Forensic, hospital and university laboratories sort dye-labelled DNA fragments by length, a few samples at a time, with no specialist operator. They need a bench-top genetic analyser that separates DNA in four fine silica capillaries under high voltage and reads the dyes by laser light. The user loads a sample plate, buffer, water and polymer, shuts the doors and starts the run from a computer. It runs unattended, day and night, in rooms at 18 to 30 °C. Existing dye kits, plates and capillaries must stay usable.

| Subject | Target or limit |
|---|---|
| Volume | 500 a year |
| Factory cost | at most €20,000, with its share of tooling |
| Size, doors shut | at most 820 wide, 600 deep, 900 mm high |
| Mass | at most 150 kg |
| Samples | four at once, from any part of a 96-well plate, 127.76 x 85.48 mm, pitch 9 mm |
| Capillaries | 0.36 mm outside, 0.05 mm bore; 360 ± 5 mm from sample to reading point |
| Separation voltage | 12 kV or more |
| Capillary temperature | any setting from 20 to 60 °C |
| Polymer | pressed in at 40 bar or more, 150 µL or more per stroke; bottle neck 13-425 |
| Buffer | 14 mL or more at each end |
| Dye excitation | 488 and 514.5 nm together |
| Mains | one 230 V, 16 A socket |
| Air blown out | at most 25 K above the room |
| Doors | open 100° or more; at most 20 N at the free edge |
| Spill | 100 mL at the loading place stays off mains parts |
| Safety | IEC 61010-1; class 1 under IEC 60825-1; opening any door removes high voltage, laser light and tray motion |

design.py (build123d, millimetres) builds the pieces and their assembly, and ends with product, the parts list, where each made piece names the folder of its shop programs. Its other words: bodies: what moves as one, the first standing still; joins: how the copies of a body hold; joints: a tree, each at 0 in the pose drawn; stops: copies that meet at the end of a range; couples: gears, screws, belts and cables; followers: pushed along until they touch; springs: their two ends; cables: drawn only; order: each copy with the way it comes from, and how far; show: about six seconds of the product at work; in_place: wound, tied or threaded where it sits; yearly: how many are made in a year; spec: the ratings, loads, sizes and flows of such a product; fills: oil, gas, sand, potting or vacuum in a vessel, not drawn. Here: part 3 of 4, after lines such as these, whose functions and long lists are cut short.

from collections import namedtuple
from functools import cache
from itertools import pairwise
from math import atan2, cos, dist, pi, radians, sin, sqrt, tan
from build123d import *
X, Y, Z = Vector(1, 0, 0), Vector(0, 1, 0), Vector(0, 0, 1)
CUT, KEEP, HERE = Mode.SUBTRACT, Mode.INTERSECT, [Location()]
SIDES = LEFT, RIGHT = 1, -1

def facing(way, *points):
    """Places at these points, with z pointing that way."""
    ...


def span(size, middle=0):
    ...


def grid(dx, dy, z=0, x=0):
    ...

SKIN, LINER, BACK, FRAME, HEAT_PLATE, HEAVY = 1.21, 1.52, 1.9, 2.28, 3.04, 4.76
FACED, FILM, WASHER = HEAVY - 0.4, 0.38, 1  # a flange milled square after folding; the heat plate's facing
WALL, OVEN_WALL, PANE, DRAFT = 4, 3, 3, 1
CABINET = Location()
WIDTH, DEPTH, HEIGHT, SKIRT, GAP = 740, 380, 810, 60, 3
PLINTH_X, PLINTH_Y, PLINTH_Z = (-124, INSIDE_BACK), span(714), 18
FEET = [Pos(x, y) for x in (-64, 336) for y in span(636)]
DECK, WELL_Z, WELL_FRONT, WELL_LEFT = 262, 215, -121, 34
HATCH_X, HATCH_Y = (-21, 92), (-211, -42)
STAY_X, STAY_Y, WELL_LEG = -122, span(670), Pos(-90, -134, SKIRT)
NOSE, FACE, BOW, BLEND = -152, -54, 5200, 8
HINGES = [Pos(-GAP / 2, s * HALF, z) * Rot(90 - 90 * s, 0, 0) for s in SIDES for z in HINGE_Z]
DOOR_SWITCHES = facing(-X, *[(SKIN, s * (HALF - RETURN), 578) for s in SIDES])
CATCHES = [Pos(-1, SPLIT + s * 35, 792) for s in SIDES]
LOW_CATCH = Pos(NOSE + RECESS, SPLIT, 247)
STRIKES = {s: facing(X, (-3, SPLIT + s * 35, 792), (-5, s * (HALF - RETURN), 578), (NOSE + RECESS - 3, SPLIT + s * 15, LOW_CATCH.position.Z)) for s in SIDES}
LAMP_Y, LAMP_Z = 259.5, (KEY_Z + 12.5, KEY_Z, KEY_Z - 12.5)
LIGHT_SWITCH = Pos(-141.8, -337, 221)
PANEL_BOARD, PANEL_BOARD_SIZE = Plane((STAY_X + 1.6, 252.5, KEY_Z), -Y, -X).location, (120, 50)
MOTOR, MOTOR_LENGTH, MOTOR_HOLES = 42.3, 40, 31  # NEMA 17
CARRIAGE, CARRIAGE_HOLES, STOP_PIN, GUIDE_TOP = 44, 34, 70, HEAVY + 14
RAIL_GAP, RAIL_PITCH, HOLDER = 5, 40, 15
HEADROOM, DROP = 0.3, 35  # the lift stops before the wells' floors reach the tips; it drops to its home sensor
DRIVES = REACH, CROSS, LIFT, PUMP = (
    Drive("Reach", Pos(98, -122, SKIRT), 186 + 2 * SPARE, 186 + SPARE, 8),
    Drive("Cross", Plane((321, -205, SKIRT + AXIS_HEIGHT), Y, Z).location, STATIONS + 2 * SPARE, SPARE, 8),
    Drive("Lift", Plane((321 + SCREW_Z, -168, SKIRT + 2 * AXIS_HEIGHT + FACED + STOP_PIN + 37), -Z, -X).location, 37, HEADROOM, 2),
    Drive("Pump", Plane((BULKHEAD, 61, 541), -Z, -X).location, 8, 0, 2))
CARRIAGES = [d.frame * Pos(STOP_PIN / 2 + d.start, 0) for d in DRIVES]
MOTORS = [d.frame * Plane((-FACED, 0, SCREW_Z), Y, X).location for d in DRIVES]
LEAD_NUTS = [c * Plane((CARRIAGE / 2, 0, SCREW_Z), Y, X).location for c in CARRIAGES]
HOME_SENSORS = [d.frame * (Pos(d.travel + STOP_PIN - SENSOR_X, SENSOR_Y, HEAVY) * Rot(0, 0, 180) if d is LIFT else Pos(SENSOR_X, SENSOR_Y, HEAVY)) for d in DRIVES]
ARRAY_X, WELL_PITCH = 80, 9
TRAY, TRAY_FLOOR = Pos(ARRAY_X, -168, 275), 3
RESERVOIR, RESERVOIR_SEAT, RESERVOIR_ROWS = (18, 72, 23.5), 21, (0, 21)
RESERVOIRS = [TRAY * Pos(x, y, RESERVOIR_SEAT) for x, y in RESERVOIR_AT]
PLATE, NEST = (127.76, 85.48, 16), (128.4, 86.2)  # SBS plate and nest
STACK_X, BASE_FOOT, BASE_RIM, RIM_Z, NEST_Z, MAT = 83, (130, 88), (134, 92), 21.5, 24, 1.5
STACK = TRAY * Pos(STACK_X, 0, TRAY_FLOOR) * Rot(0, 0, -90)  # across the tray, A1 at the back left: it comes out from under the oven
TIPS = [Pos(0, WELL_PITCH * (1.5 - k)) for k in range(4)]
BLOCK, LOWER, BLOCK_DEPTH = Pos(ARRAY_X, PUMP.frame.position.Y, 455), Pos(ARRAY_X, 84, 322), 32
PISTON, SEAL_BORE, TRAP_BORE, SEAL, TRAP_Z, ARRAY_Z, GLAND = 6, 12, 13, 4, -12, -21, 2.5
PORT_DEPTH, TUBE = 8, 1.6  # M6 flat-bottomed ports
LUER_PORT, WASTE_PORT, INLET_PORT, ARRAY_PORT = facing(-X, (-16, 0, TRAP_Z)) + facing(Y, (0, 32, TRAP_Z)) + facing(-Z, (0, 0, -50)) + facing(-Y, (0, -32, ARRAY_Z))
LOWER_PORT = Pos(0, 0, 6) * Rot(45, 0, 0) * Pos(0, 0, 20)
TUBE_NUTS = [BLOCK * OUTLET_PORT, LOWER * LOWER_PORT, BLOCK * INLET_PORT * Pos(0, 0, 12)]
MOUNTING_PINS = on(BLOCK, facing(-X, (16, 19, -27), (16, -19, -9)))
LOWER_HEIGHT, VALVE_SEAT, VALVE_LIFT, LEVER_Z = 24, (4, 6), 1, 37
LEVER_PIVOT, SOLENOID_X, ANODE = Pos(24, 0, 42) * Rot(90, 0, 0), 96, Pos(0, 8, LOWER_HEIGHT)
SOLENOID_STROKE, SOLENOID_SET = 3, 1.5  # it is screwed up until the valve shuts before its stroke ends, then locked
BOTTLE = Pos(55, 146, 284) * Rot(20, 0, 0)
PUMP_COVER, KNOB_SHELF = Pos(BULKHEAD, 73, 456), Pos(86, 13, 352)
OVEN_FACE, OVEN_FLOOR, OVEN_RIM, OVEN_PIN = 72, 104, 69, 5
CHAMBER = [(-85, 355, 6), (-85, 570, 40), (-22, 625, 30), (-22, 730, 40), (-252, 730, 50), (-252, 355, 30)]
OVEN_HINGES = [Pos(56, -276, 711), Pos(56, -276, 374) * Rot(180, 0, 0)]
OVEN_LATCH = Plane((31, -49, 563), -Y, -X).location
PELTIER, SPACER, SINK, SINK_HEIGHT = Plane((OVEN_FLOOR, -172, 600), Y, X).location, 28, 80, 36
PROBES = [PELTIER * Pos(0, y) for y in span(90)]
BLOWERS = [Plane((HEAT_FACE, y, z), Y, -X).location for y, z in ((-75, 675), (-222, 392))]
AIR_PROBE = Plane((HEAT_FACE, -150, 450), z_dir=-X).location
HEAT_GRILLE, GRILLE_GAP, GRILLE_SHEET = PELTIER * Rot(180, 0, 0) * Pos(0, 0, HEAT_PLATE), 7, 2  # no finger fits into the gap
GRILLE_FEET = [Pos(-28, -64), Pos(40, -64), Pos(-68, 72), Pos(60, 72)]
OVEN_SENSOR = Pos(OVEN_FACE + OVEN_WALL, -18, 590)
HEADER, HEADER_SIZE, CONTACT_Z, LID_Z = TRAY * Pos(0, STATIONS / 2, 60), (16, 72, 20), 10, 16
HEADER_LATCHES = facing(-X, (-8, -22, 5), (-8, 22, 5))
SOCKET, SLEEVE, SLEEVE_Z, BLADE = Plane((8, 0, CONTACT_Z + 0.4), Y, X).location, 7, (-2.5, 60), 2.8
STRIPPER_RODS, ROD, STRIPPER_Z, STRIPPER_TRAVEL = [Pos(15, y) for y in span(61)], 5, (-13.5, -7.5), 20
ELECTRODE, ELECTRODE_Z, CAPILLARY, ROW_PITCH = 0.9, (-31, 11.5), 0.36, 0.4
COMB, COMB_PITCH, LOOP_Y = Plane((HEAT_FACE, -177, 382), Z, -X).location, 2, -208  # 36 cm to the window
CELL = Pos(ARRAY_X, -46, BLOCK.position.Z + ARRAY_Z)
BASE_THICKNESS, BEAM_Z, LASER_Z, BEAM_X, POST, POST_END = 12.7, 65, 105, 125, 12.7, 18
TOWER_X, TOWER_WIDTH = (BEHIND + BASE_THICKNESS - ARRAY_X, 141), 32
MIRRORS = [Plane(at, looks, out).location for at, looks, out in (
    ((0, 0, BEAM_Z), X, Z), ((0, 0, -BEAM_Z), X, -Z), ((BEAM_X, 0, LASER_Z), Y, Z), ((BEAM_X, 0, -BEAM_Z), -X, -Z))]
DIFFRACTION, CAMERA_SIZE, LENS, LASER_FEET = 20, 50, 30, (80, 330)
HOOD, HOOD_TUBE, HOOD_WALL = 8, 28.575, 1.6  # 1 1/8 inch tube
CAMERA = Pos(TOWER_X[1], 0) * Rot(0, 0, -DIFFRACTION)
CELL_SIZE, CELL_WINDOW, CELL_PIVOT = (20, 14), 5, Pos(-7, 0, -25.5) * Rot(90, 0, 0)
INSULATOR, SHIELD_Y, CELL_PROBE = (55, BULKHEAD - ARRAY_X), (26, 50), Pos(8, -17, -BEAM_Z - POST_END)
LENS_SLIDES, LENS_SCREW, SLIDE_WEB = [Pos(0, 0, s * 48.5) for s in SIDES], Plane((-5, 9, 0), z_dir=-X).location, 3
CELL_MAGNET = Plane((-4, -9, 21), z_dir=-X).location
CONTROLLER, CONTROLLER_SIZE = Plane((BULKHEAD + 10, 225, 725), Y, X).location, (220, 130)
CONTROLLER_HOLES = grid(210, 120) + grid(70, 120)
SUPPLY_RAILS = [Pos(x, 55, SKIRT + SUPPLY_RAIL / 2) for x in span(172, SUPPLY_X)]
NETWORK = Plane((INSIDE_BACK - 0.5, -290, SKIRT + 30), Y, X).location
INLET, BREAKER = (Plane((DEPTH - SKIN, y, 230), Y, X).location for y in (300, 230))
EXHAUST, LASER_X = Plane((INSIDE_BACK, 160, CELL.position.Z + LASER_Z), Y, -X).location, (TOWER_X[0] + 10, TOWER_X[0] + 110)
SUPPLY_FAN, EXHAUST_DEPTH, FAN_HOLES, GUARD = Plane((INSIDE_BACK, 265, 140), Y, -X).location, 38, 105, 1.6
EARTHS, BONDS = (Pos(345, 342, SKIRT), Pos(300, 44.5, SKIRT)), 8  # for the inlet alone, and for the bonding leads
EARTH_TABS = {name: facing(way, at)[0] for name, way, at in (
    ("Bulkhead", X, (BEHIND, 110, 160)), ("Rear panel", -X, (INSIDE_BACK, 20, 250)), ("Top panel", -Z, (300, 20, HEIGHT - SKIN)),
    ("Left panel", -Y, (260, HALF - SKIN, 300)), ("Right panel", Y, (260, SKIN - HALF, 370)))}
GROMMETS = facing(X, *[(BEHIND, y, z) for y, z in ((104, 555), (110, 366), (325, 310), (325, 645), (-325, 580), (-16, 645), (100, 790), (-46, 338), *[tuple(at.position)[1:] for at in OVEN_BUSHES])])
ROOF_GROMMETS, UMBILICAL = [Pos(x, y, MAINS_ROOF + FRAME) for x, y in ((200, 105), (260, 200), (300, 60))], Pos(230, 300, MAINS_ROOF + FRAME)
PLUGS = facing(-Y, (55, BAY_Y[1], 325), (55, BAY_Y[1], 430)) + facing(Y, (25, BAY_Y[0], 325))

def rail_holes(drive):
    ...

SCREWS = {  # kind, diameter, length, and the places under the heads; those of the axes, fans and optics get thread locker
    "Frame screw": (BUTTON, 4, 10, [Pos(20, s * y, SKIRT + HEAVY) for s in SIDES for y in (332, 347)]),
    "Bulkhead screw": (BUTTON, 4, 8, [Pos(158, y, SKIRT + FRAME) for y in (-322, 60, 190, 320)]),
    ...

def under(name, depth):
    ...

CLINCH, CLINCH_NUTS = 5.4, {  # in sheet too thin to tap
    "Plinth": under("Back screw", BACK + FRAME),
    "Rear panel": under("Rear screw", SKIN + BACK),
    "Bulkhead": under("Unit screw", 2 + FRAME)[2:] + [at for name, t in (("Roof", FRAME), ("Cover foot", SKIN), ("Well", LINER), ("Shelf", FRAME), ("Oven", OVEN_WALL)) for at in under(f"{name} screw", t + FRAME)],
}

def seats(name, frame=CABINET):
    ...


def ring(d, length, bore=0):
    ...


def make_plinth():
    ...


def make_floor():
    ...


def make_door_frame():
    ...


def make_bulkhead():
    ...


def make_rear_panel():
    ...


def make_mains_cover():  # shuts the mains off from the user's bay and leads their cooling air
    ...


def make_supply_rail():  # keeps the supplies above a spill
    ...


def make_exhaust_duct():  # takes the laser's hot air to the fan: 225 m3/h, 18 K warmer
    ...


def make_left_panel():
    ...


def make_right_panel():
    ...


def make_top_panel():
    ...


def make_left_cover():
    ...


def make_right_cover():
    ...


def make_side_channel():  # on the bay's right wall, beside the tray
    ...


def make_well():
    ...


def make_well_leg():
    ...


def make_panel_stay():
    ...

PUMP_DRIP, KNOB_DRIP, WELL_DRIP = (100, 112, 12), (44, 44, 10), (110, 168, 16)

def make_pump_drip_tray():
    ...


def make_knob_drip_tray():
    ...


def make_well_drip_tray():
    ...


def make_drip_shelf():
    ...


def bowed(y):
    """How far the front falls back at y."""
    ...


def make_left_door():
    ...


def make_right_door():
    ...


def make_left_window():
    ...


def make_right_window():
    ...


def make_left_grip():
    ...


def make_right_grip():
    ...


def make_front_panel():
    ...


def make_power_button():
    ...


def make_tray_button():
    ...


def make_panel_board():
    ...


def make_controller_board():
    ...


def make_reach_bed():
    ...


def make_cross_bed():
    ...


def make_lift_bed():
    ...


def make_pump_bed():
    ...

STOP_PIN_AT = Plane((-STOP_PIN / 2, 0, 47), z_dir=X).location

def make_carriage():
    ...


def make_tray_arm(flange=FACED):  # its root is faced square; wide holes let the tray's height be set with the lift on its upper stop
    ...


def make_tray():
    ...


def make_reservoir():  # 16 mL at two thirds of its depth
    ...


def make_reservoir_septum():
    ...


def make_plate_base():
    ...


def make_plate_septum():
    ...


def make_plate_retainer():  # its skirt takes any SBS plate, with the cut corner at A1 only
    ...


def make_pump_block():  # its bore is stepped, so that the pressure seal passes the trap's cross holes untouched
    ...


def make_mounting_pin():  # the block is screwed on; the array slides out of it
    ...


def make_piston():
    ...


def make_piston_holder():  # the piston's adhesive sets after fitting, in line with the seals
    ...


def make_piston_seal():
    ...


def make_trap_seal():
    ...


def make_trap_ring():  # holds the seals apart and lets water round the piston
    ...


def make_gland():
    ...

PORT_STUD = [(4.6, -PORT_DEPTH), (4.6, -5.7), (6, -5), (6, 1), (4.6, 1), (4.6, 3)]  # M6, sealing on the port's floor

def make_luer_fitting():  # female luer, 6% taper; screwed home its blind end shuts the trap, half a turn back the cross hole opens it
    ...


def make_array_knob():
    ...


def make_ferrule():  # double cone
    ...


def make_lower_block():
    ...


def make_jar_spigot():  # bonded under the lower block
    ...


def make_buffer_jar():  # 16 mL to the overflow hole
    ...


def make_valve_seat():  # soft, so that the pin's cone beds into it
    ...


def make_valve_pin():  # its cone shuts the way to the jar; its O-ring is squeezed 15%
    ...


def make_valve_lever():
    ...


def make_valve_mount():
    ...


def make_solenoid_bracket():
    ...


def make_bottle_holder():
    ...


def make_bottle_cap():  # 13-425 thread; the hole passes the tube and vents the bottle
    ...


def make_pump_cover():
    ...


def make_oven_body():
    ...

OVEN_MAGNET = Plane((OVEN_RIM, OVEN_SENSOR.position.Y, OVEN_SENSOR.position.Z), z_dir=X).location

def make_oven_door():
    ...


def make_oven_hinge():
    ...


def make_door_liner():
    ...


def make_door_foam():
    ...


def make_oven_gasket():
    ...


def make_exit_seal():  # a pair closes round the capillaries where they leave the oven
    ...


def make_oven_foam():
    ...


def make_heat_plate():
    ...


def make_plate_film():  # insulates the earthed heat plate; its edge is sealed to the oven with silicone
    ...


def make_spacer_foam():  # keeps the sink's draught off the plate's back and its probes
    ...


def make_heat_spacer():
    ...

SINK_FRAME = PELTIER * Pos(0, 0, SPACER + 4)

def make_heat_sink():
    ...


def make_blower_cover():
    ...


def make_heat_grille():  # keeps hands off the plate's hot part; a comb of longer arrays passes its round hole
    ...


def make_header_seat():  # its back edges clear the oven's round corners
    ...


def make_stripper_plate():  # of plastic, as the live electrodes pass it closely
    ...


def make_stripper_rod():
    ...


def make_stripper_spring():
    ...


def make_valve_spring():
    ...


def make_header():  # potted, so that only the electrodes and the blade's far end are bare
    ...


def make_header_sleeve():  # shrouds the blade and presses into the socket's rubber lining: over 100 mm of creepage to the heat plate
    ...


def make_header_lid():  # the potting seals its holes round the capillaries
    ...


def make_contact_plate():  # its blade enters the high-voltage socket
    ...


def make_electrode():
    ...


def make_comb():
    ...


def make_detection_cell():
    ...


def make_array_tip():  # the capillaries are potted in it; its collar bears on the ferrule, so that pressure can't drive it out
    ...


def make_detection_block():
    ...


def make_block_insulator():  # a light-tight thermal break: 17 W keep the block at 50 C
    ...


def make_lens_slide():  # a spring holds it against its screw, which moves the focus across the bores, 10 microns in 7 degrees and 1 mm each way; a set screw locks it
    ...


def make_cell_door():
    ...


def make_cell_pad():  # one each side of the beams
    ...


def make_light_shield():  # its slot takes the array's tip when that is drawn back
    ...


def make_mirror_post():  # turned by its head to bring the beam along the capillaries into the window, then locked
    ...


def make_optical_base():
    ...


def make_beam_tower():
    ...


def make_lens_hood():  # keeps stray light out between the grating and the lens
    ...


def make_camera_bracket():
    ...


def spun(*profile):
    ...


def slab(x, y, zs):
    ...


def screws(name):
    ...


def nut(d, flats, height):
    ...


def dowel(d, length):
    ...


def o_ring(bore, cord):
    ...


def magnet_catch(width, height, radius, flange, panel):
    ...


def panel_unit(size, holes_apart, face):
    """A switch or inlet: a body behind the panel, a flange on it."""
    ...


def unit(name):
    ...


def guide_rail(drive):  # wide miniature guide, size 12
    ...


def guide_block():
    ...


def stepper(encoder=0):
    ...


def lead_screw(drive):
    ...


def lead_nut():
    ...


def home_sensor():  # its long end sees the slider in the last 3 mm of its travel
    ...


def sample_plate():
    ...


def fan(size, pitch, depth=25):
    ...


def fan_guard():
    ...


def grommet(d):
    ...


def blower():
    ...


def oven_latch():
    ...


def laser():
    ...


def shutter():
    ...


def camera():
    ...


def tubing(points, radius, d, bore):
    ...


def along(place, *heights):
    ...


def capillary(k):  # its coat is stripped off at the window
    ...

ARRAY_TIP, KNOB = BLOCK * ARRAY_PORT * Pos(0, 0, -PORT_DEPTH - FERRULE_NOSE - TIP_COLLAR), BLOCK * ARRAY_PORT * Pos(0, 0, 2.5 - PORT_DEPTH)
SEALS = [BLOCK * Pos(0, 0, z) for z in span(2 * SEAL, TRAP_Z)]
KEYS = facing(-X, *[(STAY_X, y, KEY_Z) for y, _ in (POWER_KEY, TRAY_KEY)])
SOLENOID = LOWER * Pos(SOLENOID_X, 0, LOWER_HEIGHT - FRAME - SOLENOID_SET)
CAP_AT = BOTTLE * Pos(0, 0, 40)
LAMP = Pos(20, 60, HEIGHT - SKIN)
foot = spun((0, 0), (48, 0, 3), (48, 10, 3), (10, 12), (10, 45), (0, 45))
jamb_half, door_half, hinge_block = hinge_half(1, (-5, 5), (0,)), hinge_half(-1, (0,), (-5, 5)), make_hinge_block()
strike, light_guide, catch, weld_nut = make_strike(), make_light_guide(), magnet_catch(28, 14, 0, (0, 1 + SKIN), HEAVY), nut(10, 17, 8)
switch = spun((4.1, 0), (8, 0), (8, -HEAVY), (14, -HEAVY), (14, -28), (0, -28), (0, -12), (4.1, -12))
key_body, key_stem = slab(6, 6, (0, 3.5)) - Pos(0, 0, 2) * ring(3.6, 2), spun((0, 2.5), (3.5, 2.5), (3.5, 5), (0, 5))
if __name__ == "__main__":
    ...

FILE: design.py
    carriage, slider, motor, drive_nut, sensor = make_carriage(), guide_block(), stepper(), lead_nut(), home_sensor()
    reservoir, reservoir_septum, mounting_pin = make_reservoir(), make_reservoir_septum(), make_mounting_pin()
    fitting, oven_hinge, stripper_rod, mirror_post, stirrer = make_luer_fitting(), make_oven_hinge(), make_stripper_rod(), make_mirror_post(), blower()
    tube_nut = spun((TUBE, -PORT_DEPTH), *PORT_STUD, (8, 3), (8, 9), (TUBE, 9))
    check_valve = spun((1.2, -PORT_DEPTH), *PORT_STUD, (11, 3), (11, 12), (6, 12), (6, 6), (5, 6), (5, 4), (1.2, 4))
    snap_pin = spun((2.6, 1.2), (8, 1.2), (8, 0), (4, 0), (4, -19), (4.9, -19.1), (3.4, -23), (2.6, -23))
    clinch_nut = spun((4, -0.9), (CLINCH, -0.9), (CLINCH, 0), (7.9, 0), (7.9, 2), (4, 2))
    supply_path = along(TUBE_NUTS[2], -PORT_DEPTH, 20) + along(BOTTLE, 60, 2)
    assembly = Compound(children=[
        CABINET * make_plinth(),  # Plinth-1
        *[at * Pos(0, 0, PLINTH_Z + FRAME) * weld_nut for at in FEET],  # Weld nut
        *[at * foot for at in FEET],  # Foot
        *[at * Pos(0, 0, PLINTH_Z - 5) * nut(10, 16, 5) for at in FEET],  # Lock nut
        CABINET * make_floor(),  # Floor-1
        CABINET * make_bulkhead(),  # Bulkhead-1
        CABINET * make_door_frame(),  # Door frame-1
        CABINET * make_rear_panel(),  # Rear panel-1
        *[at * clinch_nut for at in CLINCH_NUTS["Plinth"]],  # Plinth nut
        *[at * clinch_nut for at in CLINCH_NUTS["Bulkhead"]],  # Bulkhead nut
        *[at * clinch_nut for at in CLINCH_NUTS["Rear panel"]],  # Rear panel nut
        CABINET * make_left_panel(),  # Left panel-1
        CABINET * make_right_panel(),  # Right panel-1
        CABINET * make_top_panel(),  # Top panel-1
        CABINET * make_left_cover(),  # Left cover-1
        CABINET * make_right_cover(),  # Right cover-1
        CABINET * make_side_channel(),  # Side channel-1
        *[at * spun((0, 1), (26, 1), (26, 0), (22, 0), (22, -SKIN), (24, -SKIN), (22, -3), (0, -3)) for at in PLUGS],  # Access plug
        CABINET * make_well(),  # Well-1
        WELL_LEG * make_well_leg(),  # Well leg-1
        CABINET * make_mains_cover(),  # Mains cover-1
        *[at * make_supply_rail() for at in SUPPLY_RAILS],  # Supply rail
        *[Pos(STAY_X, y, SKIRT) * make_panel_stay() for y in STAY_Y],  # Panel stay
        KNOB_SHELF * make_drip_shelf(),  # Drip shelf-1
        Pos(62, 100, DECK) * make_pump_drip_tray(),  # Pump drip tray-1
        KNOB_SHELF * make_knob_drip_tray(),  # Knob drip tray-1
        Pos(sum(HATCH_X) / 2, sum(HATCH_Y) / 2, WELL_Z + LINER - WELL_DRIP[2]) * make_well_drip_tray(),  # Well drip tray-1
        CABINET * make_front_panel(),  # Front panel-1
        PANEL_BOARD * make_panel_board(),  # Panel board-1
        *[at * key_body for at in KEYS],  # Key switch
        *[at * key_stem for at in KEYS],  # Key stem
        KEYS[0] * Pos(0, 0, 5) * make_power_button(),  # Power button-1
        KEYS[1] * Pos(0, 0, 5) * make_tray_button(),  # Tray button-1
        Pos(NOSE + bowed(LAMP_Y), LAMP_Y, LAMP_Z[0]) * light_guide,  # Green light guide-1
        Pos(NOSE + bowed(LAMP_Y), LAMP_Y, LAMP_Z[1]) * light_guide,  # Amber light guide-1
        Pos(NOSE + bowed(LAMP_Y), LAMP_Y, LAMP_Z[2]) * light_guide,  # Red light guide-1
        LIGHT_SWITCH * Plane((0, 0, 0), Y, -X).location * panel_unit((27, 10, 16), 0, (1, 2.5)),  # Light switch-1
        *[at * catch for at in CATCHES],  # Magnet catch
        LOW_CATCH * magnet_catch(38, 12, 5.9, (-1, 0), WALL + 0.3),  # Low magnet catch-1
        *[at * switch for at in DOOR_SWITCHES],  # Door switch
        *[at * spun((0, -11), (4, -11), (4, GAP + SKIN), (0, GAP + SKIN)) for at in DOOR_SWITCHES],  # Switch plunger
        CABINET * make_left_door(),  # Left door-1
        CABINET * make_right_door(),  # Right door-1
        CABINET * make_left_window(),  # Left window-1
        CABINET * make_right_window(),  # Right window-1
        CABINET * make_left_grip(),  # Left grip-1
        CABINET * make_right_grip(),  # Right grip-1
        *[at * strike for s in SIDES for at in STRIKES[s]],  # Strike
        *[at * hinge_block for at in HINGES],  # Hinge block
        *[at * jamb_half for at in HINGES],  # Hinge jamb half
        *[at * door_half for at in HINGES],  # Hinge door half
        REACH.frame * make_reach_bed(),  # Reach bed-1
        CROSS.frame * make_cross_bed(),  # Cross bed-1
        LIFT.frame * make_lift_bed(),  # Lift bed-1
        PUMP.frame * make_pump_bed(),  # Pump bed-1
        guide_rail(REACH),  # Reach rail-1
        guide_rail(CROSS),  # Cross rail-1
        guide_rail(LIFT),  # Lift rail-1
        guide_rail(PUMP),  # Pump rail-1
        CARRIAGES[0] * slider,  # Reach slider-1
        CARRIAGES[1] * slider,  # Cross slider-1
        CARRIAGES[2] * slider,  # Lift slider-1
        CARRIAGES[3] * slider,  # Pump slider-1
        MOTORS[0] * motor,  # Reach motor-1
        MOTORS[1] * motor,  # Cross motor-1
        MOTORS[2] * motor,  # Lift motor-1
        MOTORS[3] * stepper(encoder=12),  # Pump motor-1
        MOTORS[0] * lead_screw(REACH),  # Reach spindle-1
        MOTORS[1] * lead_screw(CROSS),  # Cross spindle-1
        MOTORS[2] * lead_screw(LIFT),  # Lift spindle-1
        MOTORS[3] * lead_screw(PUMP),  # Pump spindle-1
        LEAD_NUTS[0] * drive_nut,  # Reach nut-1
        LEAD_NUTS[1] * drive_nut,  # Cross nut-1
        LEAD_NUTS[2] * drive_nut,  # Lift nut-1
        LEAD_NUTS[3] * drive_nut,  # Pump nut-1
        *[at * carriage for at in CARRIAGES],  # Carriage
        *[at * STOP_PIN_AT * dowel(6, STOP_PIN) for at in CARRIAGES],  # Stop pin
        *[at * sensor for at in HOME_SENSORS],  # Home sensor
        TRAY * make_tray_arm(),  # Tray arm-1
        TRAY * make_tray(),  # Tray-1
        *[at * reservoir for at in RESERVOIRS],  # Reservoir
        *[at * Pos(0, 0, RESERVOIR[2]) * reservoir_septum for at in RESERVOIRS],  # Reservoir septum
        STACK * make_plate_base(),  # Plate base-1
        STACK * Pos(0, 0, NEST_Z) * sample_plate(),  # Sample plate-1
        STACK * Pos(0, 0, NEST_Z + PLATE[2]) * make_plate_septum(),  # Plate septum-1
        STACK * Pos(0, 0, NEST_Z + PLATE[2] + MAT) * make_plate_retainer(),  # Plate retainer-1
        BLOCK * make_pump_block(),  # Pump block-1
        *[at * mounting_pin for at in MOUNTING_PINS],  # Mounting pin
        BLOCK * Pos(0, 0, -24) * make_piston(),  # Piston-1
        CARRIAGES[3] * make_piston_holder(),  # Piston holder-1
        SEALS[0] * make_piston_seal(),  # Piston seal-1
        SEALS[1] * make_trap_seal(),  # Trap seal-1
        SEALS[0] * o_ring(9.5, 1.5),  # Seal O-ring-1
        SEALS[1] * o_ring(10.5, 1.5),  # Trap O-ring-1
        BLOCK * Pos(0, 0, TRAP_Z) * make_trap_ring(),  # Trap ring-1
        BLOCK * make_gland(),  # Gland-1
        *[BLOCK * at * fitting for at in (LUER_PORT, WASTE_PORT)],  # Luer fitting
        BLOCK * INLET_PORT * check_valve,  # Check valve-1
        *[at * tube_nut for at in TUBE_NUTS],  # Tube nut
        tubing(along(TUBE_NUTS[0], -PORT_DEPTH, 18) + along(TUBE_NUTS[1], 18, -PORT_DEPTH), 10, TUBE, 1),  # Interconnect tube-1
        tubing(supply_path, 12, TUBE, 1),  # Supply tube-1
        KNOB * make_array_knob(),  # Array knob-1
        BLOCK * ARRAY_PORT * Pos(0, 0, -PORT_DEPTH) * make_ferrule(),  # Ferrule-1
        LOWER * make_lower_block(),  # Lower block-1
        LOWER * make_jar_spigot(),  # Jar spigot-1
        LOWER * Pos(0, 0, -2.5) * o_ring(25.5, 1.5),  # Jar O-ring-1
        LOWER * make_buffer_jar(),  # Buffer jar-1
        LOWER * ANODE * spun((0, 5), (2, 5), (2, -30), (0.8, -30), (0.8, -40), (0, -40)),  # Anode-1
        LOWER * Pos(0, 0, VALVE_SEAT[0]) * make_valve_seat(),  # Valve seat-1
        LOWER * make_valve_pin(),  # Valve pin-1
        LOWER * Pos(0, 0, 15.8) * o_ring(2.2, 1),  # Valve O-ring-1
        LOWER * Pos(0, 0, LOWER_HEIGHT) * make_valve_spring(),  # Valve spring-1
        LOWER * make_valve_lever(),  # Valve lever-1
        LOWER * LEVER_PIVOT * Pos(0, 0, -10) * dowel(3, 20),  # Lever pin-1
        LOWER * make_valve_mount(),  # Valve mount-1
        LOWER * make_solenoid_bracket(),  # Solenoid bracket-1
        SOLENOID * spun((4.1, 10), (10, 10), (10, 0), (30, 0), (30, -45), (0, -45), (0, -25), (4.1, -25)),  # Solenoid-1
        SOLENOID * Pos(0, 0, -25) * ring(4, 25 + LEVER_Z - LOWER_HEIGHT + FRAME + SOLENOID_SET),  # Solenoid plunger-1
        SOLENOID * Pos(0, 0, SOLENOID_SET + FRAME) * nut(10, 16, 5),  # Solenoid nut-1
        BOTTLE * make_bottle_holder(),  # Bottle holder-1
        BOTTLE * spun((0, 0), (22, 0, 1.5), (22, 28, 2), (13, 31), (13, 40), (10, 40), (10, 30), (20, 27), (20, 1), (0, 1)),  # Polymer bottle-1
        CAP_AT * make_bottle_cap(),  # Bottle cap-1
        PUMP_COVER * make_pump_cover(),  # Pump cover-1
        CABINET * make_oven_body(),  # Oven body-1
        CABINET * make_oven_foam(),  # Oven foam-1
        CABINET * make_heat_plate(),  # Heat plate-1
        CABINET * make_plate_film(),  # Plate film-1
        PELTIER * make_spacer_foam(),  # Spacer foam-1
        PELTIER * make_heat_spacer(),  # Heat spacer-1
        PELTIER * slab(40, 40, (SPACER, SPACER + 4)),  # Peltier module-1
        SINK_FRAME * make_heat_sink(),  # Heat sink-1
        SINK_FRAME * Pos(0, 0, SINK_HEIGHT) * fan(SINK, 71.5),  # Sink fan-1
        PROBES[0] * ring(6, 4),  # Oven thermistor-1
        AIR_PROBE * spun((0, -8), (4.9, -8), (4.9, 4), (2.5, 6), (2.5, 17), (0, 17)),  # Air thermistor-1
        PROBES[1] * ring(16, 10),  # Thermal cut-out-1
        *[at * stirrer for at in BLOWERS],  # Oven blower
        BLOWERS[0] * Pos(0, 0, 15) * make_blower_cover(),  # Blower cover-1
        HEAT_GRILLE * make_heat_grille(),  # Heat grille-1
        *[HEAT_GRILLE * at * ring(7, GRILLE_GAP, 3.2) for at in GRILLE_FEET],  # Grille spacer
        OVEN_SENSOR * Rot(0, 90, 0) * slab(22, 10, (0, 6)),  # Oven door sensor-1
        CABINET * make_oven_door(),  # Oven door-1
        CABINET * make_door_foam(),  # Door foam-1
        CABINET * make_door_liner(),  # Door liner-1
        CABINET * make_oven_gasket(),  # Oven gasket-1

        *[Pos(x, CHAMBER[0][0] - clear, CELL.position.Z) * make_exit_seal() for x, clear in ((ARRAY_X, 0), (OVEN_RIM, 1))],  # Exit seal
        OVEN_MAGNET * Pos(0, 0, -3) * ring(6, 3),  # Sensor magnet-1
        *[at * oven_hinge for at in OVEN_HINGES],  # Oven hinge
        *[at * Pos(0, 0, -6) * dowel(OVEN_PIN, 40) for at in OVEN_HINGES],  # Oven hinge pin
        OVEN_LATCH * spun((6.1, 2), (24, 2), (24, 0), (16, 0), (16, -16), (6.1, -16)),  # Latch housing-1
        OVEN_LATCH * Pos(0, 0, -OVEN_WALL - 8) * nut(16, 24, 8),  # Latch nut-1
        OVEN_LATCH * oven_latch(),  # Latch handle-1
        HEADER * make_header_seat(),  # Header seat-1
        HEADER * SOCKET * (ring(12, 90) - ring(SLEEVE, SLEEVE_Z[1]) - slab(BLADE, 0.8, (0, SLEEVE_Z[1] + 12))),  # HV socket-1
        HEADER * make_stripper_plate(),  # Stripper plate-1
        *[HEADER * at * stripper_rod for at in STRIPPER_RODS],  # Stripper rod
        *[HEADER * at * Pos(0, 0, STRIPPER_Z[1]) * make_stripper_spring() for at in STRIPPER_RODS],  # Stripper spring
        *[HEADER * at * Pos(0, 0, HEADER_SIZE[2] + STRIPPER_TRAVEL) * (ring(9, 0.7, 4) - Pos(3, 0) * Box(6, 3.34, 2)) for at in STRIPPER_RODS],  # Stripper clip
        HEADER * make_header(),  # Header-1
        HEADER * make_header_lid(),  # Header lid-1
        HEADER * SOCKET * Pos(0, 0, SLEEVE_Z[0]) * make_header_sleeve(),  # Header sleeve-1
        HEADER * Pos(0, 0, CONTACT_Z) * make_contact_plate(),  # Contact plate-1
        *[HEADER * at * Pos(0, 0, ELECTRODE_Z[0]) * make_electrode() for at in TIPS],  # Electrode
        *[HEADER * at * snap_pin for at in HEADER_LATCHES],  # Header snap pin
        capillary(0),  # Capillary A-1
        capillary(1),  # Capillary B-1
        capillary(2),  # Capillary C-1
        capillary(3),  # Capillary D-1
        COMB * make_comb(),  # Comb-1
        CELL * make_detection_cell(),  # Detection cell-1
        ARRAY_TIP * make_array_tip(),  # Array tip-1
        CELL * make_detection_block(),  # Detection block-1
        CELL * make_block_insulator(),  # Block insulator-1
        CELL * make_cell_door(),  # Cell door-1
        *[CELL * Pos(0, y) * make_cell_pad() for y in span(13)],  # Cell pad
        CELL * CELL_PIVOT * Pos(0, 0, -22.5) * dowel(3, 45),  # Cell door pin-1
        CELL * Pos(34, 0, -BEAM_Z - POST_END) * slab(40, 40, (-5, 0)),  # Cell heater-1
        CELL * CELL_PROBE * ring(4, 45),  # Cell thermistor-1
        *[CELL * CELL_MAGNET * Pos(0, 0, z) * ring(8, 3) for z in (-3, 0)],  # Cell magnet
        CELL * make_light_shield(),  # Light shield-1
        *[CELL * at * mirror_post for at in MIRRORS],  # Mirror post
        *[CELL * at * Rot(0, -45, 0) * ring(10, 2) for at in MIRRORS],  # Mirror
        *[CELL * at * make_lens_slide() for at in LENS_SLIDES],  # Lens slide
        *[at * make_valve_spring() for at in under("Lens screw", SLIDE_WEB)],  # Slide spring
        *[CELL * at * Pos(0, 0, -1.5) * ring(8, 3) for at in LENS_SLIDES],  # Focusing lens
        CELL * facing(X, (14, 0, 0))[0] * ring(LENS, 40),  # Collecting lens-1
        CABINET * make_optical_base(),  # Optical base-1
        CELL * make_beam_tower(),  # Beam tower-1
        CELL * Pos(BEAM_X, 0, BEAM_Z) * Box(12.7, 12.7, 12.7),  # Beam splitter-1
        CELL * facing(X, (TOWER_X[1] - 10, 0, 0))[0] * ring(24.9, 3),  # Notch filter-1
        CELL * facing(X, (TOWER_X[1] - 7, 0, 0))[0] * ring(24.9, 3),  # Emission glass-1
        CELL * facing(X, (TOWER_X[1] - 4, 0, 0))[0] * ring(24.9, 3),  # Grating-1
        CELL * make_camera_bracket(),  # Camera bracket-1
        CELL * CAMERA * camera(),  # Camera-1
        CELL * CAMERA * Rot(0, 90, 0) * spun((0, HOOD), (LENS, HOOD), (LENS, 43), (25.4, 43), (25.4, 47), (0, 47)),  # Imaging lens-1
        CELL * CAMERA * Rot(0, 90, 0) * Rot(0, 0, -90) * make_lens_hood(),  # Lens hood-1
        CELL * laser(),  # Laser-1
        CELL * shutter(),  # Shutter-1
        CONTROLLER * make_controller_board(),  # Controller board-1
        *[CONTROLLER * at * Pos(0, 0, -10) * ring(4.2, 10, 3) for at in CONTROLLER_HOLES],  # Standoff
        *[at * grommet(12) for at in GROMMETS + ROOF_GROMMETS],  # Grommet
        UMBILICAL * grommet(16),  # Umbilical grommet-1
        *[at * ring(8, 0.5, 4.3) for at in EARTHS],  # Earth washer
        *[at * Pos(0, 0, 0.5 + k) * ring(9, 1, 4.3) for at, count in zip(EARTHS, (1, BONDS)) for k in range(count)],  # Earth tag
        *[at * (ring(8, 0.8) + slab(6.3, 0.8, (0, 11))) for at in EARTH_TABS.values()],  # Earth tab
        unit("Laser supply"),  # Laser supply-1
        unit("Power supply"),  # Power supply-1
        unit("Computer") + NETWORK * slab(16, 14, (0, 3)) - NETWORK * slab(12, 9, (-12, 3)),  # Computer-1
        unit("Mains relay"),  # Mains relay-1
        unit("HV supply"),  # HV supply-1
        INLET * panel_unit((32, 24, 40), 42, (-16, 3)),  # Mains inlet-1
        BREAKER * panel_unit((32, 24, 40), 42, (3, 6)),  # Breaker-1
        *[at * nut(3, 5.5, 4) for at in under("Mains screw", 3 + BACK)],  # Mains nut
        EXHAUST * fan(120, FAN_HOLES, EXHAUST_DEPTH),  # Exhaust fan-1
        EXHAUST * Pos(0, 0, -BACK - GUARD) * fan_guard(),  # Finger guard-1
        SUPPLY_FAN * fan(120, FAN_HOLES),  # Supply fan-1
        EXHAUST * Pos(0, 0, EXHAUST_DEPTH) * make_exhaust_duct(),  # Exhaust duct-1
        *[at * nut(4, 7, 5) for at in under("Exhaust screw", GUARD + BACK + EXHAUST_DEPTH + SKIN) + under("Supply fan screw", BACK + 25)],  # Exhaust nut
        LAMP * slab(12, 160, (-5, 0)),  # Interior lamp-1
        *[at * ring(12, WASHER, 4.3) for name in ("Arm", "Pump block", "Lower block") for at in under(f"{name} screw", 0)],  # Wide washer
        *screws("Frame screw"),  # Frame screw
        *screws("Bulkhead screw"),  # Bulkhead screw
        *screws("Back screw"),  # Back screw
        *screws("Stay screw"),  # Stay screw
        *screws("Leg screw"),  # Leg screw
        *screws("Partition screw"),  # Partition screw
        *screws("Roof screw"),  # Roof screw
        *screws("Side screw"),  # Side screw
        *screws("Top screw"),  # Top screw
        *screws("Rear screw"),  # Rear screw
        *screws("Cover screw"),  # Cover screw
        *screws("Cover foot screw"),  # Cover foot screw
        *screws("Well screw"),  # Well screw
        *screws("Panel screw"),  # Panel screw
        *screws("Panel board screw"),  # Panel board screw
        *screws("Jamb screw"),  # Jamb screw
        *screws("Leaf screw"),  # Leaf screw
        *screws("Hinge block screw"),  # Hinge block screw
        *screws("Rail screw"),  # Rail screw
        *screws("Carriage screw"),  # Carriage screw
        *screws("Nut screw"),  # Nut screw
        *screws("Motor screw"),  # Motor screw
        *screws("Sensor screw"),  # Sensor screw
        *screws("Reach bed screw"),  # Reach bed screw
        *screws("Cross bed screw"),  # Cross bed screw
        *screws("Lift bed screw"),  # Lift bed screw
        *screws("Pump bed screw"),  # Pump bed screw
        *screws("Arm screw"),  # Arm screw
        *screws("Holder screw"),  # Holder screw
        *screws("Tray screw"),  # Tray screw
        *screws("Gland screw"),  # Gland screw
        *screws("Pump block screw"),  # Pump block screw
        *screws("Lower block screw"),  # Lower block screw
        *screws("Valve mount screw"),  # Valve mount screw
        *screws("Bottle holder screw"),  # Bottle holder screw
        *screws("Pump cover screw"),  # Pump cover screw
        *screws("Shelf screw"),  # Shelf screw
        *screws("Oven screw"),  # Oven screw
        *screws("Oven hinge screw"),  # Oven hinge screw
        *screws("Heat plate screw"),  # Heat plate screw
        *screws("Spacer screw"),  # Spacer screw
        *screws("Sink screw"),  # Sink screw
        *screws("Sink fan screw"),  # Sink fan screw
        *screws("Blower screw"),  # Blower screw
        *screws("Grille screw"),  # Grille screw
        *screws("Seat screw"),  # Seat screw
        *screws("Stripper screw"),  # Stripper screw
        *screws("Base screw"),  # Base screw
        *screws("Tower screw"),  # Tower screw
        *screws("Detector screw"),  # Detector screw
        *screws("Laser screw"),  # Laser screw
        *screws("Shutter screw"),  # Shutter screw
        *screws("Bracket screw"),  # Bracket screw
        *screws("Camera screw"),  # Camera screw
        *screws("Optics set screw"),  # Optics set screw
        *screws("Lens screw"),  # Lens screw
        *screws("Slide set screw"),  # Slide set screw
        *screws("Shield screw"),  # Shield screw
        *screws("Controller screw"),  # Controller screw
        *screws("Supply screw"),  # Supply screw
        *screws("Unit screw"),  # Unit screw
        *screws("Mains screw"),  # Mains screw
        *screws("Exhaust screw"),  # Exhaust screw
        *screws("Supply fan screw"),  # Supply fan screw
        *screws("Earth screw"),  # Earth screw
        *screws("Bonding screw"),  # Bonding screw
    ])


# ---- The product

def copies(name, count=0, first=1):
    return [f"{name}-{first + k}" for k in range(count or len(SCREWS[name][3]))]


def one(*names):
    return [name if name[-1].isdigit() else f"{name}-1" for name in names]


def made(material, finish, *names, **more):
    return {name: {"folder": name.lower().replace(" ", "_"), "material": material, "finish": finish, **more} for name in names}


def bought(what, finish, *names, **more):
    return {name: {"bought": what, "finish": finish, **more} for name in names}


def xyz(place):
    return [round(v, 4) for v in (place.position if isinstance(place, Location) else place)]


def up(place):
    return place.z_axis.direction


def thread(male, d, pitch, start, end, places=HERE):
    return [{"male": male, "d": d, "pitch": pitch, "from": xyz(at * Pos(0, 0, start)), "to": xyz(at * Pos(0, 0, end))} for at in places]


def put(way, travel, *names, **more):
    return {"put": one(*names), "from": xyz(way), "travel": travel, **more}


def group(name, way, travel, first, *steps, **more):
    """Built aside, then fitted as one."""
    return {"group": name, "steps": [{"put": one(first)}, *steps]}, {"put": [f"@{name}"], "from": xyz(way), "travel": travel, **more}


def fasten(name, count=0, first=1, **more):
    _, _, length, places = SCREWS[name]
    return put(up(places[first - 1]), length + 1, *copies(name, count, first), **more)


def joint(name, kind, base, place, axis, limits, **more):
    return {"name": name, "type": kind, "on": base, "moves": name, "at": xyz(place), "axis": xyz(axis), "range": sorted(limits), **more}


def stop(name, at, *between):
    return {"joint": name, "at": at, "between": one(*between)}


def joins(kind, host, *names):
    return [[name, *one(host), kind] for name in one(*names)]


BEIGE, GREY, WHITE, CREAM = "#c9c7c0", "#6b6f76", "#e9e9e8", "#cfcbbb"
PIECES = {
    **made("steel DC01", f"{GREY} paint", "Plinth", "Floor"),
    **made("steel DC01", f"{BEIGE} paint", "Bulkhead", "Rear panel", "Left panel", "Right panel", "Top panel", "Well"),
    **made("steel DC01", f"{WHITE} paint", "Left cover", "Right cover", "Side channel", "Drip shelf"),
    **made("steel DC01", "zinc steel", "Door frame", "Panel stay", "Well leg", "Mains cover", "Exhaust duct", "Tray arm", "Solenoid bracket", "Camera bracket", *[f"{d.name} bed" for d in DRIVES]),
    **made("PC-ABS V0", f"{BEIGE} plastic", "Left door", "Right door", "Front panel"),
    **made("PC-ABS V0", f"{GREY} plastic", "Left grip", "Right grip"),
    **made("PC-ABS V0", f"{WHITE} plastic", "Pump cover"),
    **made("PC V0", f"{CREAM} plastic", "Oven body", "Oven door", "Tray"),
    **made("acrylic", "#2b2622 plastic", "Left window", "Right window"),
    **made("ABS", f"{WHITE} plastic", "Pump drip tray", "Knob drip tray", "Plate retainer"),
    **made("ABS", f"{BEIGE} plastic", "Well drip tray"),
    **made("ABS", "black plastic", "Plate base"),
    **made("PC", f"{WHITE} plastic", "Door liner", "Blower cover", "Heat grille"),
    **made("PC", "black plastic", "Header", "Header lid", "Header sleeve", "Header seat", "Stripper plate"),
    **made("PC", "clear", "Reservoir"),
    **made("acrylic", "clear", "Jar spigot", "Buffer jar"),
    **made("acrylic", "clear", "Lower block", threads=thread(False, 6, 1, 0, -6, [LOWER_PORT])),
    **made("acrylic", "clear", "Pump block", threads=thread(False, 12, 1, 0, -6.5, [ARRAY_PORT]) + thread(False, 6, 1, 0, -6, [LUER_PORT, WASTE_PORT])),
    **{f"{colour} light guide": {"folder": "light_guide", "material": "acrylic", "finish": f"{tint} plastic"} for colour, tint in (("Green", "#a9c58a"), ("Amber", "#e0b860"), ("Red", "#d5644a"))},
    **made("acetal (POM)", "#dcd8c4 plastic", "Power button", "Tray button"),
    **made("acetal (POM)", f"{WHITE} plastic", "Bottle holder", "Comb"),
    **made("acetal (POM)", "black plastic", "Light shield", "Block insulator"),
    **made("PET", f"{WHITE} plastic", "Plate film"),
    **made("PP", f"{WHITE} plastic", "Bottle cap", threads=thread(False, 13, 2.12, -7.5, -1)),
    **made("PEEK", "#b9a184 plastic", "Ferrule", "Trap ring", "Valve pin", "Array tip"),
    **made("PEEK", "#b9a184 plastic", "Array knob", threads=thread(True, 12, 1, 0, 7.5)),
    **made("PEEK", "#e6dccb plastic", "Luer fitting", threads=thread(True, 6, 1, -5, 1)),
    **made("UHMW-PE", "white plastic", "Piston seal", "Trap seal", "Valve seat"),
    **made("ceramic ZrO2", "white", "Piston"),
    **made("ceramic machinable", "black", "Detection cell"),
    **made("silicone", "grey rubber", "Reservoir septum", "Plate septum"),
    **made("rubber EPDM", "#a5432f rubber", "Exit seal"),
    **made("foam", "dark grey rubber", "Oven gasket", "Oven foam", "Spacer foam", "Door foam", "Cell pad"),
    **made("aluminium 6061-T6", "aluminium", "Carriage", "Piston holder", "Heat spacer", "Optical base", "Mirror post", "Supply rail"),
    **made("aluminium 6061-T6", "black anodised aluminium", "Detection block", "Lens slide", "Cell door", "Beam tower", "Lens hood"),
    **made("aluminium 6061-T6", f"{BEIGE} paint", "Hinge block", "Oven hinge"),
    **made("aluminium 6061-T6", f"{WHITE} paint", "Valve mount"),
    **made("aluminium 5052-H32", "aluminium", "Heat plate"),
    **made("aluminium 6063-T6", "aluminium", "Heat sink"),
    **made("free-cutting steel 11SMnPb30", "zinc steel", "Strike"),
    **made("stainless steel 303", "stainless steel", "Mounting pin", threads=thread(True, 6, 1, -46, -56)),
    **made("stainless steel 304", "stainless steel", "Stripper rod", "Valve lever", "Contact plate", "Electrode", "Stripper spring", "Valve spring"),
    "Slide spring": {"folder": "valve_spring", "material": "stainless steel 304", "finish": "stainless steel"},
    **made("stainless steel 316", "stainless steel", "Gland"),
    **made("FR4", "green", "Panel board", "Controller board"),
    **{name: {"bought": f"{kind}{d}x{length} A2", "finish": "stainless steel"} for name, (kind, d, length, _) in SCREWS.items()},
    **{name: {"bought": size} for name, size in (
        ("Stop pin", "ISO2338 6x70"), ("Lever pin", "ISO2338 3x20"), ("Oven hinge pin", "ISO2338 5x40"), ("Cell door pin", "ISO2338 3x45"),
        ("Stripper clip", "DIN6799 4"), ("Standoff", "STANDOFF M3x10"), ("Lock nut", "ISO4035 M10"), ("Latch nut", "ISO4035 M16x1"),
        ("Sensor magnet", "MAGNET 6x3"), ("Cell magnet", "MAGNET 8x3"), ("Solenoid nut", "ISO4035 M10x0.75"), ("Mains nut", "ISO10511 M3"), ("Exhaust nut", "ISO10511 M4"))},
    **{f"{sheet} nut": {"bought": "CLINCH M4"} for sheet in CLINCH_NUTS},
    **{name: {"bought": f"ORING {size}", "material": "rubber FKM"} for name, size in (("Seal O-ring", "9.5x1.5"), ("Trap O-ring", "10.5x1.5"), ("Jar O-ring", "25.5x1.5"), ("Valve O-ring", "2.2x1"))},
    **bought("weld nut M10", "steel", "Weld nut", material="mild steel S235", threads=thread(False, 10, 1.5, 0, 8)),
    **bought("levelling foot M10, 48 across, 3 kN", "black rubber", "Foot", material="mild steel S235", grams=70, threads=thread(True, 10, 1.5, 12, 45)),
    **bought("concealed hinge 62 x 14, 180 degrees", "chrome", "Hinge jamb half", "Hinge door half", material="zinc"),
    **bought("snap-in magnet catch 28 x 14, 8 N", "black plastic", "Magnet catch", grams=12),
    **bought("snap-in magnet catch 38 x 12, 8 N", "#70819c plastic", "Low magnet catch", grams=14),
    **bought("two-pole plunger interlock switch M8, 24 V 2 A", "black plastic", "Door switch", grams=12, threads=thread(True, 8, 0.75, 0, -HEAVY)),
    **bought("two-pole plunger interlock switch M8, 24 V 2 A", "black plastic", "Switch plunger", grams=1),
    **bought("tactile switch 6 x 6 x 5, 2.5 N", "black plastic", "Key switch", "Key stem", grams=0.2),
    **bought("push switch 27 x 10, 24 V 1 A", "#dcd8c4 plastic", "Light switch", grams=6),
    **bought("quarter-turn latch M16, grip 44", "black plastic", "Latch housing", material="zinc", threads=thread(True, 16, 1, -1, -16)),
    **bought("quarter-turn latch M16, grip 44", "black plastic", "Latch handle", material="zinc"),
    **bought("plate heater 40 x 40, 24 V 30 W, with 72 C thermal fuse", "aluminium", "Cell heater", grams=20),
    **bought("plunger snap clip 4 x 19", "white plastic", "Header snap pin", material="PA6", flexible=True),
    **bought("flangeless tube fitting M6 with ferrule, for 1.6 tube", "#3a332c plastic", "Tube nut", material="PEEK", threads=thread(True, 6, 1, -5, 1)),
    **bought("ball check valve M6, 100 bar", "#b9a184 plastic", "Check valve", material="PEEK", threads=thread(True, 6, 1, -5, 1) + thread(False, 6, 1, 12, 6)),
    **bought("PEEK tube 1.6 x 1", "#c9b68f plastic", "Interconnect tube", "Supply tube", material="PEEK", flexible=True),
    **bought("polyimide-coated silica capillary 0.36 x 0.05, with a bare 5 mm window", "#b06a1e plastic", *[f"Capillary {k}" for k in "ABCD"], material="quartz glass", flexible=True),
    **bought("platinum wire electrode on a 2 mm pin", "stainless steel", "Anode", grams=1),
    **bought("polymer bottle 7 mL, 13-425 neck", "clear", "Polymer bottle", material="PP", threads=thread(True, 13, 2.12, 33, 39)),
    **bought("96-well PCR plate, skirted", "clear", "Sample plate", material="PP medical", grams=22, prop=True),
    **bought("push solenoid 24 V 8 W, 30 N, stroke 3", "zinc steel", "Solenoid", grams=180, threads=thread(True, 10, 0.75, 0, 10)),
    **bought("push solenoid 24 V 8 W, 30 N, stroke 3", "zinc steel", "Solenoid plunger", grams=4),
    **bought("Peltier module 40 x 40, 24 V 60 W", "white", "Peltier module", grams=25),
    **bought("fan 80 x 25, 24 V 2 W", "black plastic", "Sink fan", grams=80),
    **bought("fan 120 x 38, 24 V 30 W, 360 m3/h, 300 Pa, with tacho", "black plastic", "Exhaust fan", grams=360),
    **bought("fan 120 x 25, 24 V 4 W", "black plastic", "Supply fan", grams=160),
    **bought("wire finger guard 120", "chrome", "Finger guard", material="mild steel S235"),
    **bought("wide washer ISO 7093 M4 A2", "stainless steel", "Wide washer", material="stainless steel 304"),
    **bought("radial fan 48 x 15, 24 V 1 W", "black plastic", "Oven blower", grams=25),
    **bought("plastic spacer 7 x 3.2, 7 long", "white plastic", "Grille spacer", material="PA6"),
    **bought("NTC thermistor 10k, surface sensor", "black plastic", "Oven thermistor", grams=0.3),
    **bought("NTC thermistor 10k, insulated air probe", "white plastic", "Air thermistor", grams=1),
    **bought("NTC thermistor 10k, probe 4 x 45", "stainless steel", "Cell thermistor", grams=3),
    **bought("thermal cut-out 95 C, 10 A", "black plastic", "Thermal cut-out", grams=5),
    **bought("two-channel reed safety switch 24 V 1 A", "black plastic", "Oven door sensor", grams=4),
    **bought("high-voltage blade socket 20 kV, rubber-lined", "#a5432f plastic", "HV socket", grams=15),
    **bought("inductive sensor 5 V 0.1 W", "black plastic", "Home sensor", grams=4),
    **bought("laser mirror 10 x 2", "chrome", "Mirror", material="glass"),
    **bought("lens 8 x 3, f 47", "clear", "Focusing lens", material="glass"),
    **bought("collecting lens f/1.4 in a 30 x 40 barrel", "black", "Collecting lens", grams=70),
    **bought("C-mount lens 35 mm", "black", "Imaging lens", grams=70, threads=thread(True, 25.4, 0.794, 43, 47)),
    **bought("beam splitter cube 12.7", "clear", "Beam splitter", material="glass"),
    **bought("optical notch filter 488 and 514.5 nm, OD 6, 25 x 3", "clear", "Notch filter", material="glass"),
    **bought("long-pass glass 500 nm, 25 x 3", "yellow plastic", "Emission glass", material="glass"),
    **bought("transmission grating 600 lines/mm, 25 x 3", "clear", "Grating", material="glass"),
    **bought("cooled CCD camera 24 V 12 W", "black", "Camera", grams=350,
             threads=thread(False, 25.4, 0.794, 0, -6, facing(-X, (43, 0, 0))) + thread(False, 4, 0.7, -FRAME, -9.4, seats("Camera screw", CELL * CAMERA))),
    **bought("air-cooled argon-ion laser head 25 mW with its fan", "dark grey paint", "Laser", grams=5500),
    **bought("laser safety shutter 24 V 3 W", "black", "Shutter", grams=40),
    **bought("argon laser power supply 230 V 1500 W", "aluminium", "Laser supply", grams=3600),
    **bought("enclosed power supply 230 V to 24 V 320 W", "aluminium", "Power supply", grams=900),
    **bought("two-pole power relay 250 V 25 A, coil 24 V 2 W", "black plastic", "Mains relay", grams=90),
    **bought("embedded computer with network port 24 V 10 W", "aluminium", "Computer", grams=300),
    **bought("high-voltage module 24 V 15 W, 0 to 15 kV", "black", "HV supply", grams=450),
    **bought("mains inlet C20 with filter, 250 V 16 A", "black plastic", "Mains inlet", grams=70),
    **bought("rocker switch and circuit breaker 250 V 16 A", "black plastic", "Breaker", grams=50),
    **bought("rubber grommet 12 x 9", "black rubber", "Grommet", material="rubber EPDM"),
    **bought("rubber grommet 16 x 13", "black rubber", "Umbilical grommet", material="rubber EPDM"),
    **bought("rubber blind grommet 22", "dark grey rubber", "Access plug", material="rubber EPDM"),
    **bought("toothed lock washer M4", "zinc steel", "Earth washer", material="spring steel"),
    **bought("ring terminal M4", "tin", "Earth tag", material="copper"),
    **bought("weld-on earth tab 6.3 x 0.8", "steel", "Earth tab", material="mild steel S235"),
    **bought("LED light bar 24 V 2 W", "white plastic", "Interior lamp", grams=15),
}
PIECES["Optical base"]["threads"] = thread(False, 6, 1, -46.3, -59, MOUNTING_PINS)

# Each linear axis: a stepper turns its spindle in a nut on the carriage, whose pin meets the bed at both ends
# The pump's motor pushes with a set current, trimmed to 50 bar against a gauge (75 bar at full current); its encoder shows a leak or a bubble as travel
DOWN = {"lift motor": DROP * 360 / LIFT.lead}
BODIES, JOINTS, STOPS, COUPLES, AXIS_STEPS = {"frame": []}, [], [], [], {}
for k, (d, base) in enumerate(zip(DRIVES, ("frame", "reach", "cross", "frame"))):
    name, n, rails = d.name.lower(), k + 1, (len(rail_holes(d)), 1 + sum(len(rail_holes(e)) for e in DRIVES[:k]))
    bed_, rail, slider, motor, spindle, drive_nut = (f"{d.name} {part}" for part in ("bed", "rail", "slider", "motor", "spindle", "nut"))
    rating = "0.2 Nm, with 1000-line encoder" if d is PUMP else "0.4 Nm"
    stepper_name, ends = f"stepper motor NEMA 17, 24 V 5 W, {rating}, lead screw Tr8x{d.lead} x {d.travel + STOP_PIN}", (-d.start, d.travel - d.start)
    PIECES |= bought(f"ball linear guide 12 wide series x {d.travel + STOP_PIN - 2 * RAIL_GAP}", "stainless steel", rail, slider)
    PIECES[slider]["threads"] = thread(False, 3, 0.5, 0, -5, grid(15, 28, GUIDE_TOP))
    PIECES |= bought(stepper_name, "black", motor, grams=280, threads=thread(False, 3, 0.5, 0, -4.5, grid(MOTOR_HOLES, MOTOR_HOLES)))
    PIECES |= bought(stepper_name, "stainless steel", spindle, threads=thread(True, 8, 2, 3, d.travel + STOP_PIN))
    PIECES |= bought(f"flanged lead nut Tr8x{d.lead}", "brass", drive_nut, material="brass C360", threads=thread(False, 8, 2, -11.5, 3.5))
    BODIES[base] += one(bed_, rail, motor, f"Home sensor-{n}", f"Sensor screw-{n}") + copies("Rail screw", *rails) + copies("Motor screw", 4, 4 * k + 1) + copies(f"{bed_} screw")
    BODIES[name] = one(slider, drive_nut, f"Carriage-{n}", f"Stop pin-{n}") + copies("Carriage screw", 4, 4 * k + 1) + copies("Nut screw", 2, 2 * k + 1)
    BODIES[f"{name} motor"] = one(spindle)
    way = d.frame.x_axis.direction
    JOINTS += [joint(f"{name} motor", "hinge", base, MOTORS[k], -way, [end * 360 / d.lead for end in ends]), joint(name, "slide", base, CARRIAGES[k] * Pos(0, 0, 8), way, ends)]
    STOPS += [stop(name, end, f"Stop pin-{n}", bed_) for end in ends]
    COUPLES += [{"follows": name, "drive": f"{name} motor", "ratio": d.lead / 360, "between": one(drive_nut, spindle), "starts": d.lead // 2}]
    if d in (REACH, CROSS):  # the tray drops off the electrodes first
        JOINTS[-2]["after"] = DOWN
    AXIS_STEPS[name] = [
        put(up(d.frame), 60, rail, slider), put(up(d.frame), 60, f"Home sensor-{n}"), fasten("Sensor screw", 1, n),
        *[fasten("Rail screw", 1, rails[1] + i, aside={f"{slider}-1": xyz(way * (ends[1] + 9 if 2 * i < rails[0] else ends[0] - 9))}) for i in range(rails[0])],
        *group(f"{name} carriage", up(d.frame), 60, f"Carriage-{n}", put(way, STOP_PIN, f"Stop pin-{n}"), put(way, 30, drive_nut), fasten("Nut screw", 2, 2 * k + 1)),
        {**fasten("Carriage screw", 4, 4 * k + 1), "travel": 45}, put(-way, d.travel + STOP_PIN + 5, motor, spindle), fasten("Motor screw", 4, 4 * k + 1)]

OPEN = {"left door": 120, "right door": 120}
LOADING = {**DOWN, "reach motor": -REACH.start * 360 / REACH.lead, **OPEN}
OVEN_OPEN = {**OPEN, "oven latch": 90, "oven door": 90}
SWITCH_TRAVEL, KEY_TRAVEL, OVEN_SWING = 3, 0.3, 105
DOOR_STEPS, DOOR_JOINS = [], []
for k, (s, side) in enumerate(zip(SIDES, ("Left", "Right"))):
    name, leaf, strikes = f"{side.lower()} door", f"{side} door", copies("Strike", 3, 3 * k + 1)
    BODIES[name] = one(leaf, f"{side} window", f"{side} grip") + strikes + copies("Hinge block", 2, 2 * k + 1) + copies("Hinge door half", 2, 2 * k + 1)
    BODIES[name] += copies("Hinge block screw", 8, 8 * k + 1) + copies("Leaf screw", 4, 4 * k + 1)
    BODIES[f"{name} switch"] = [f"Switch plunger-{k + 1}"]
    JOINTS += [joint(name, "hinge", "frame", HINGES[2 * k], -s * Z, (0, 180), holds_by=[f"Magnet catch-{k + 1}", strikes[0]]),  # the low catch holds it too
               joint(f"{name} switch", "slide", "frame", DOOR_SWITCHES[k], -X, (0, SWITCH_TRAVEL))]
    DOOR_JOINS += joins("glue", leaf, f"{side} window", f"{side} grip", *strikes)
    DOOR_STEPS += [put(-X, 40, *copies("Hinge jamb half", 2, 2 * k + 1)), fasten("Jamb screw", 4, 4 * k + 1),
                   *group(name, -X, 200, leaf, put(-X, 120, f"{side} window"), put(-X, 20, f"{side} grip"), put(X, 150, *strikes),
                          put(X, 40, *copies("Hinge block", 2, 2 * k + 1)), fasten("Hinge block screw", 8, 8 * k + 1),
                          put(X, 40, *copies("Hinge door half", 2, 2 * k + 1)), fasten("Leaf screw", 4, 4 * k + 1))]

CAPILLARIES = [f"Capillary {k}" for k in "ABCD"]
LIGHT_GUIDES = [f"{colour} light guide" for colour in ("Green", "Amber", "Red")]

# Leads from the controller: the place of each one's plug on the board, then its way to the part
# Each but the 24 V feed is one sheath for all its cores; the ties, and the slack loops to the moving axes, are left out
DOWN_LEFT, DOWN_RIGHT = [(285, 280, 650), (290, 280, 450), (290, 280, 340)], [(205, 0, 690), (200, -90, 660), (200, -100, 590), (200, -100, 500), (200, -100, 380)]
TO_OVEN, TO_RIGHT = [(205, 0, 720), (215, -172, 700)], [(205, 0, 740), (205, -300, 680)]
TO_STAGE, TO_PUMP = [*TO_RIGHT, (250, -295, 380), (250, -290, 210)], [(170, 104, 640), (160, 104, 612), (159, 104, 565), (150, 104, 555), (136, 104, 555)]
TO_REACH, TO_MAINS = [*DOWN_LEFT, (260, 60, 300), (240, 26, 262), (235, 26, 200), (230, 24, 120), (190, 0, 85)], [*DOWN_LEFT, (225, 130, 305), (200, 105, 275), (200, 105, 240)]
LEADS = {
    "Reach motor": ((-88, -52), *TO_REACH, (73, -70, 90), (73, -101, 90)),
    "Cross motor": ((-58, -52), *TO_STAGE, (321, -268, 143, "reach"), (321, -249, 143, "reach")),
    "Lift motor": ((-28, -52), *DOWN_RIGHT, (362, -168, 318, "cross"), (342, -168, 300, "cross")),
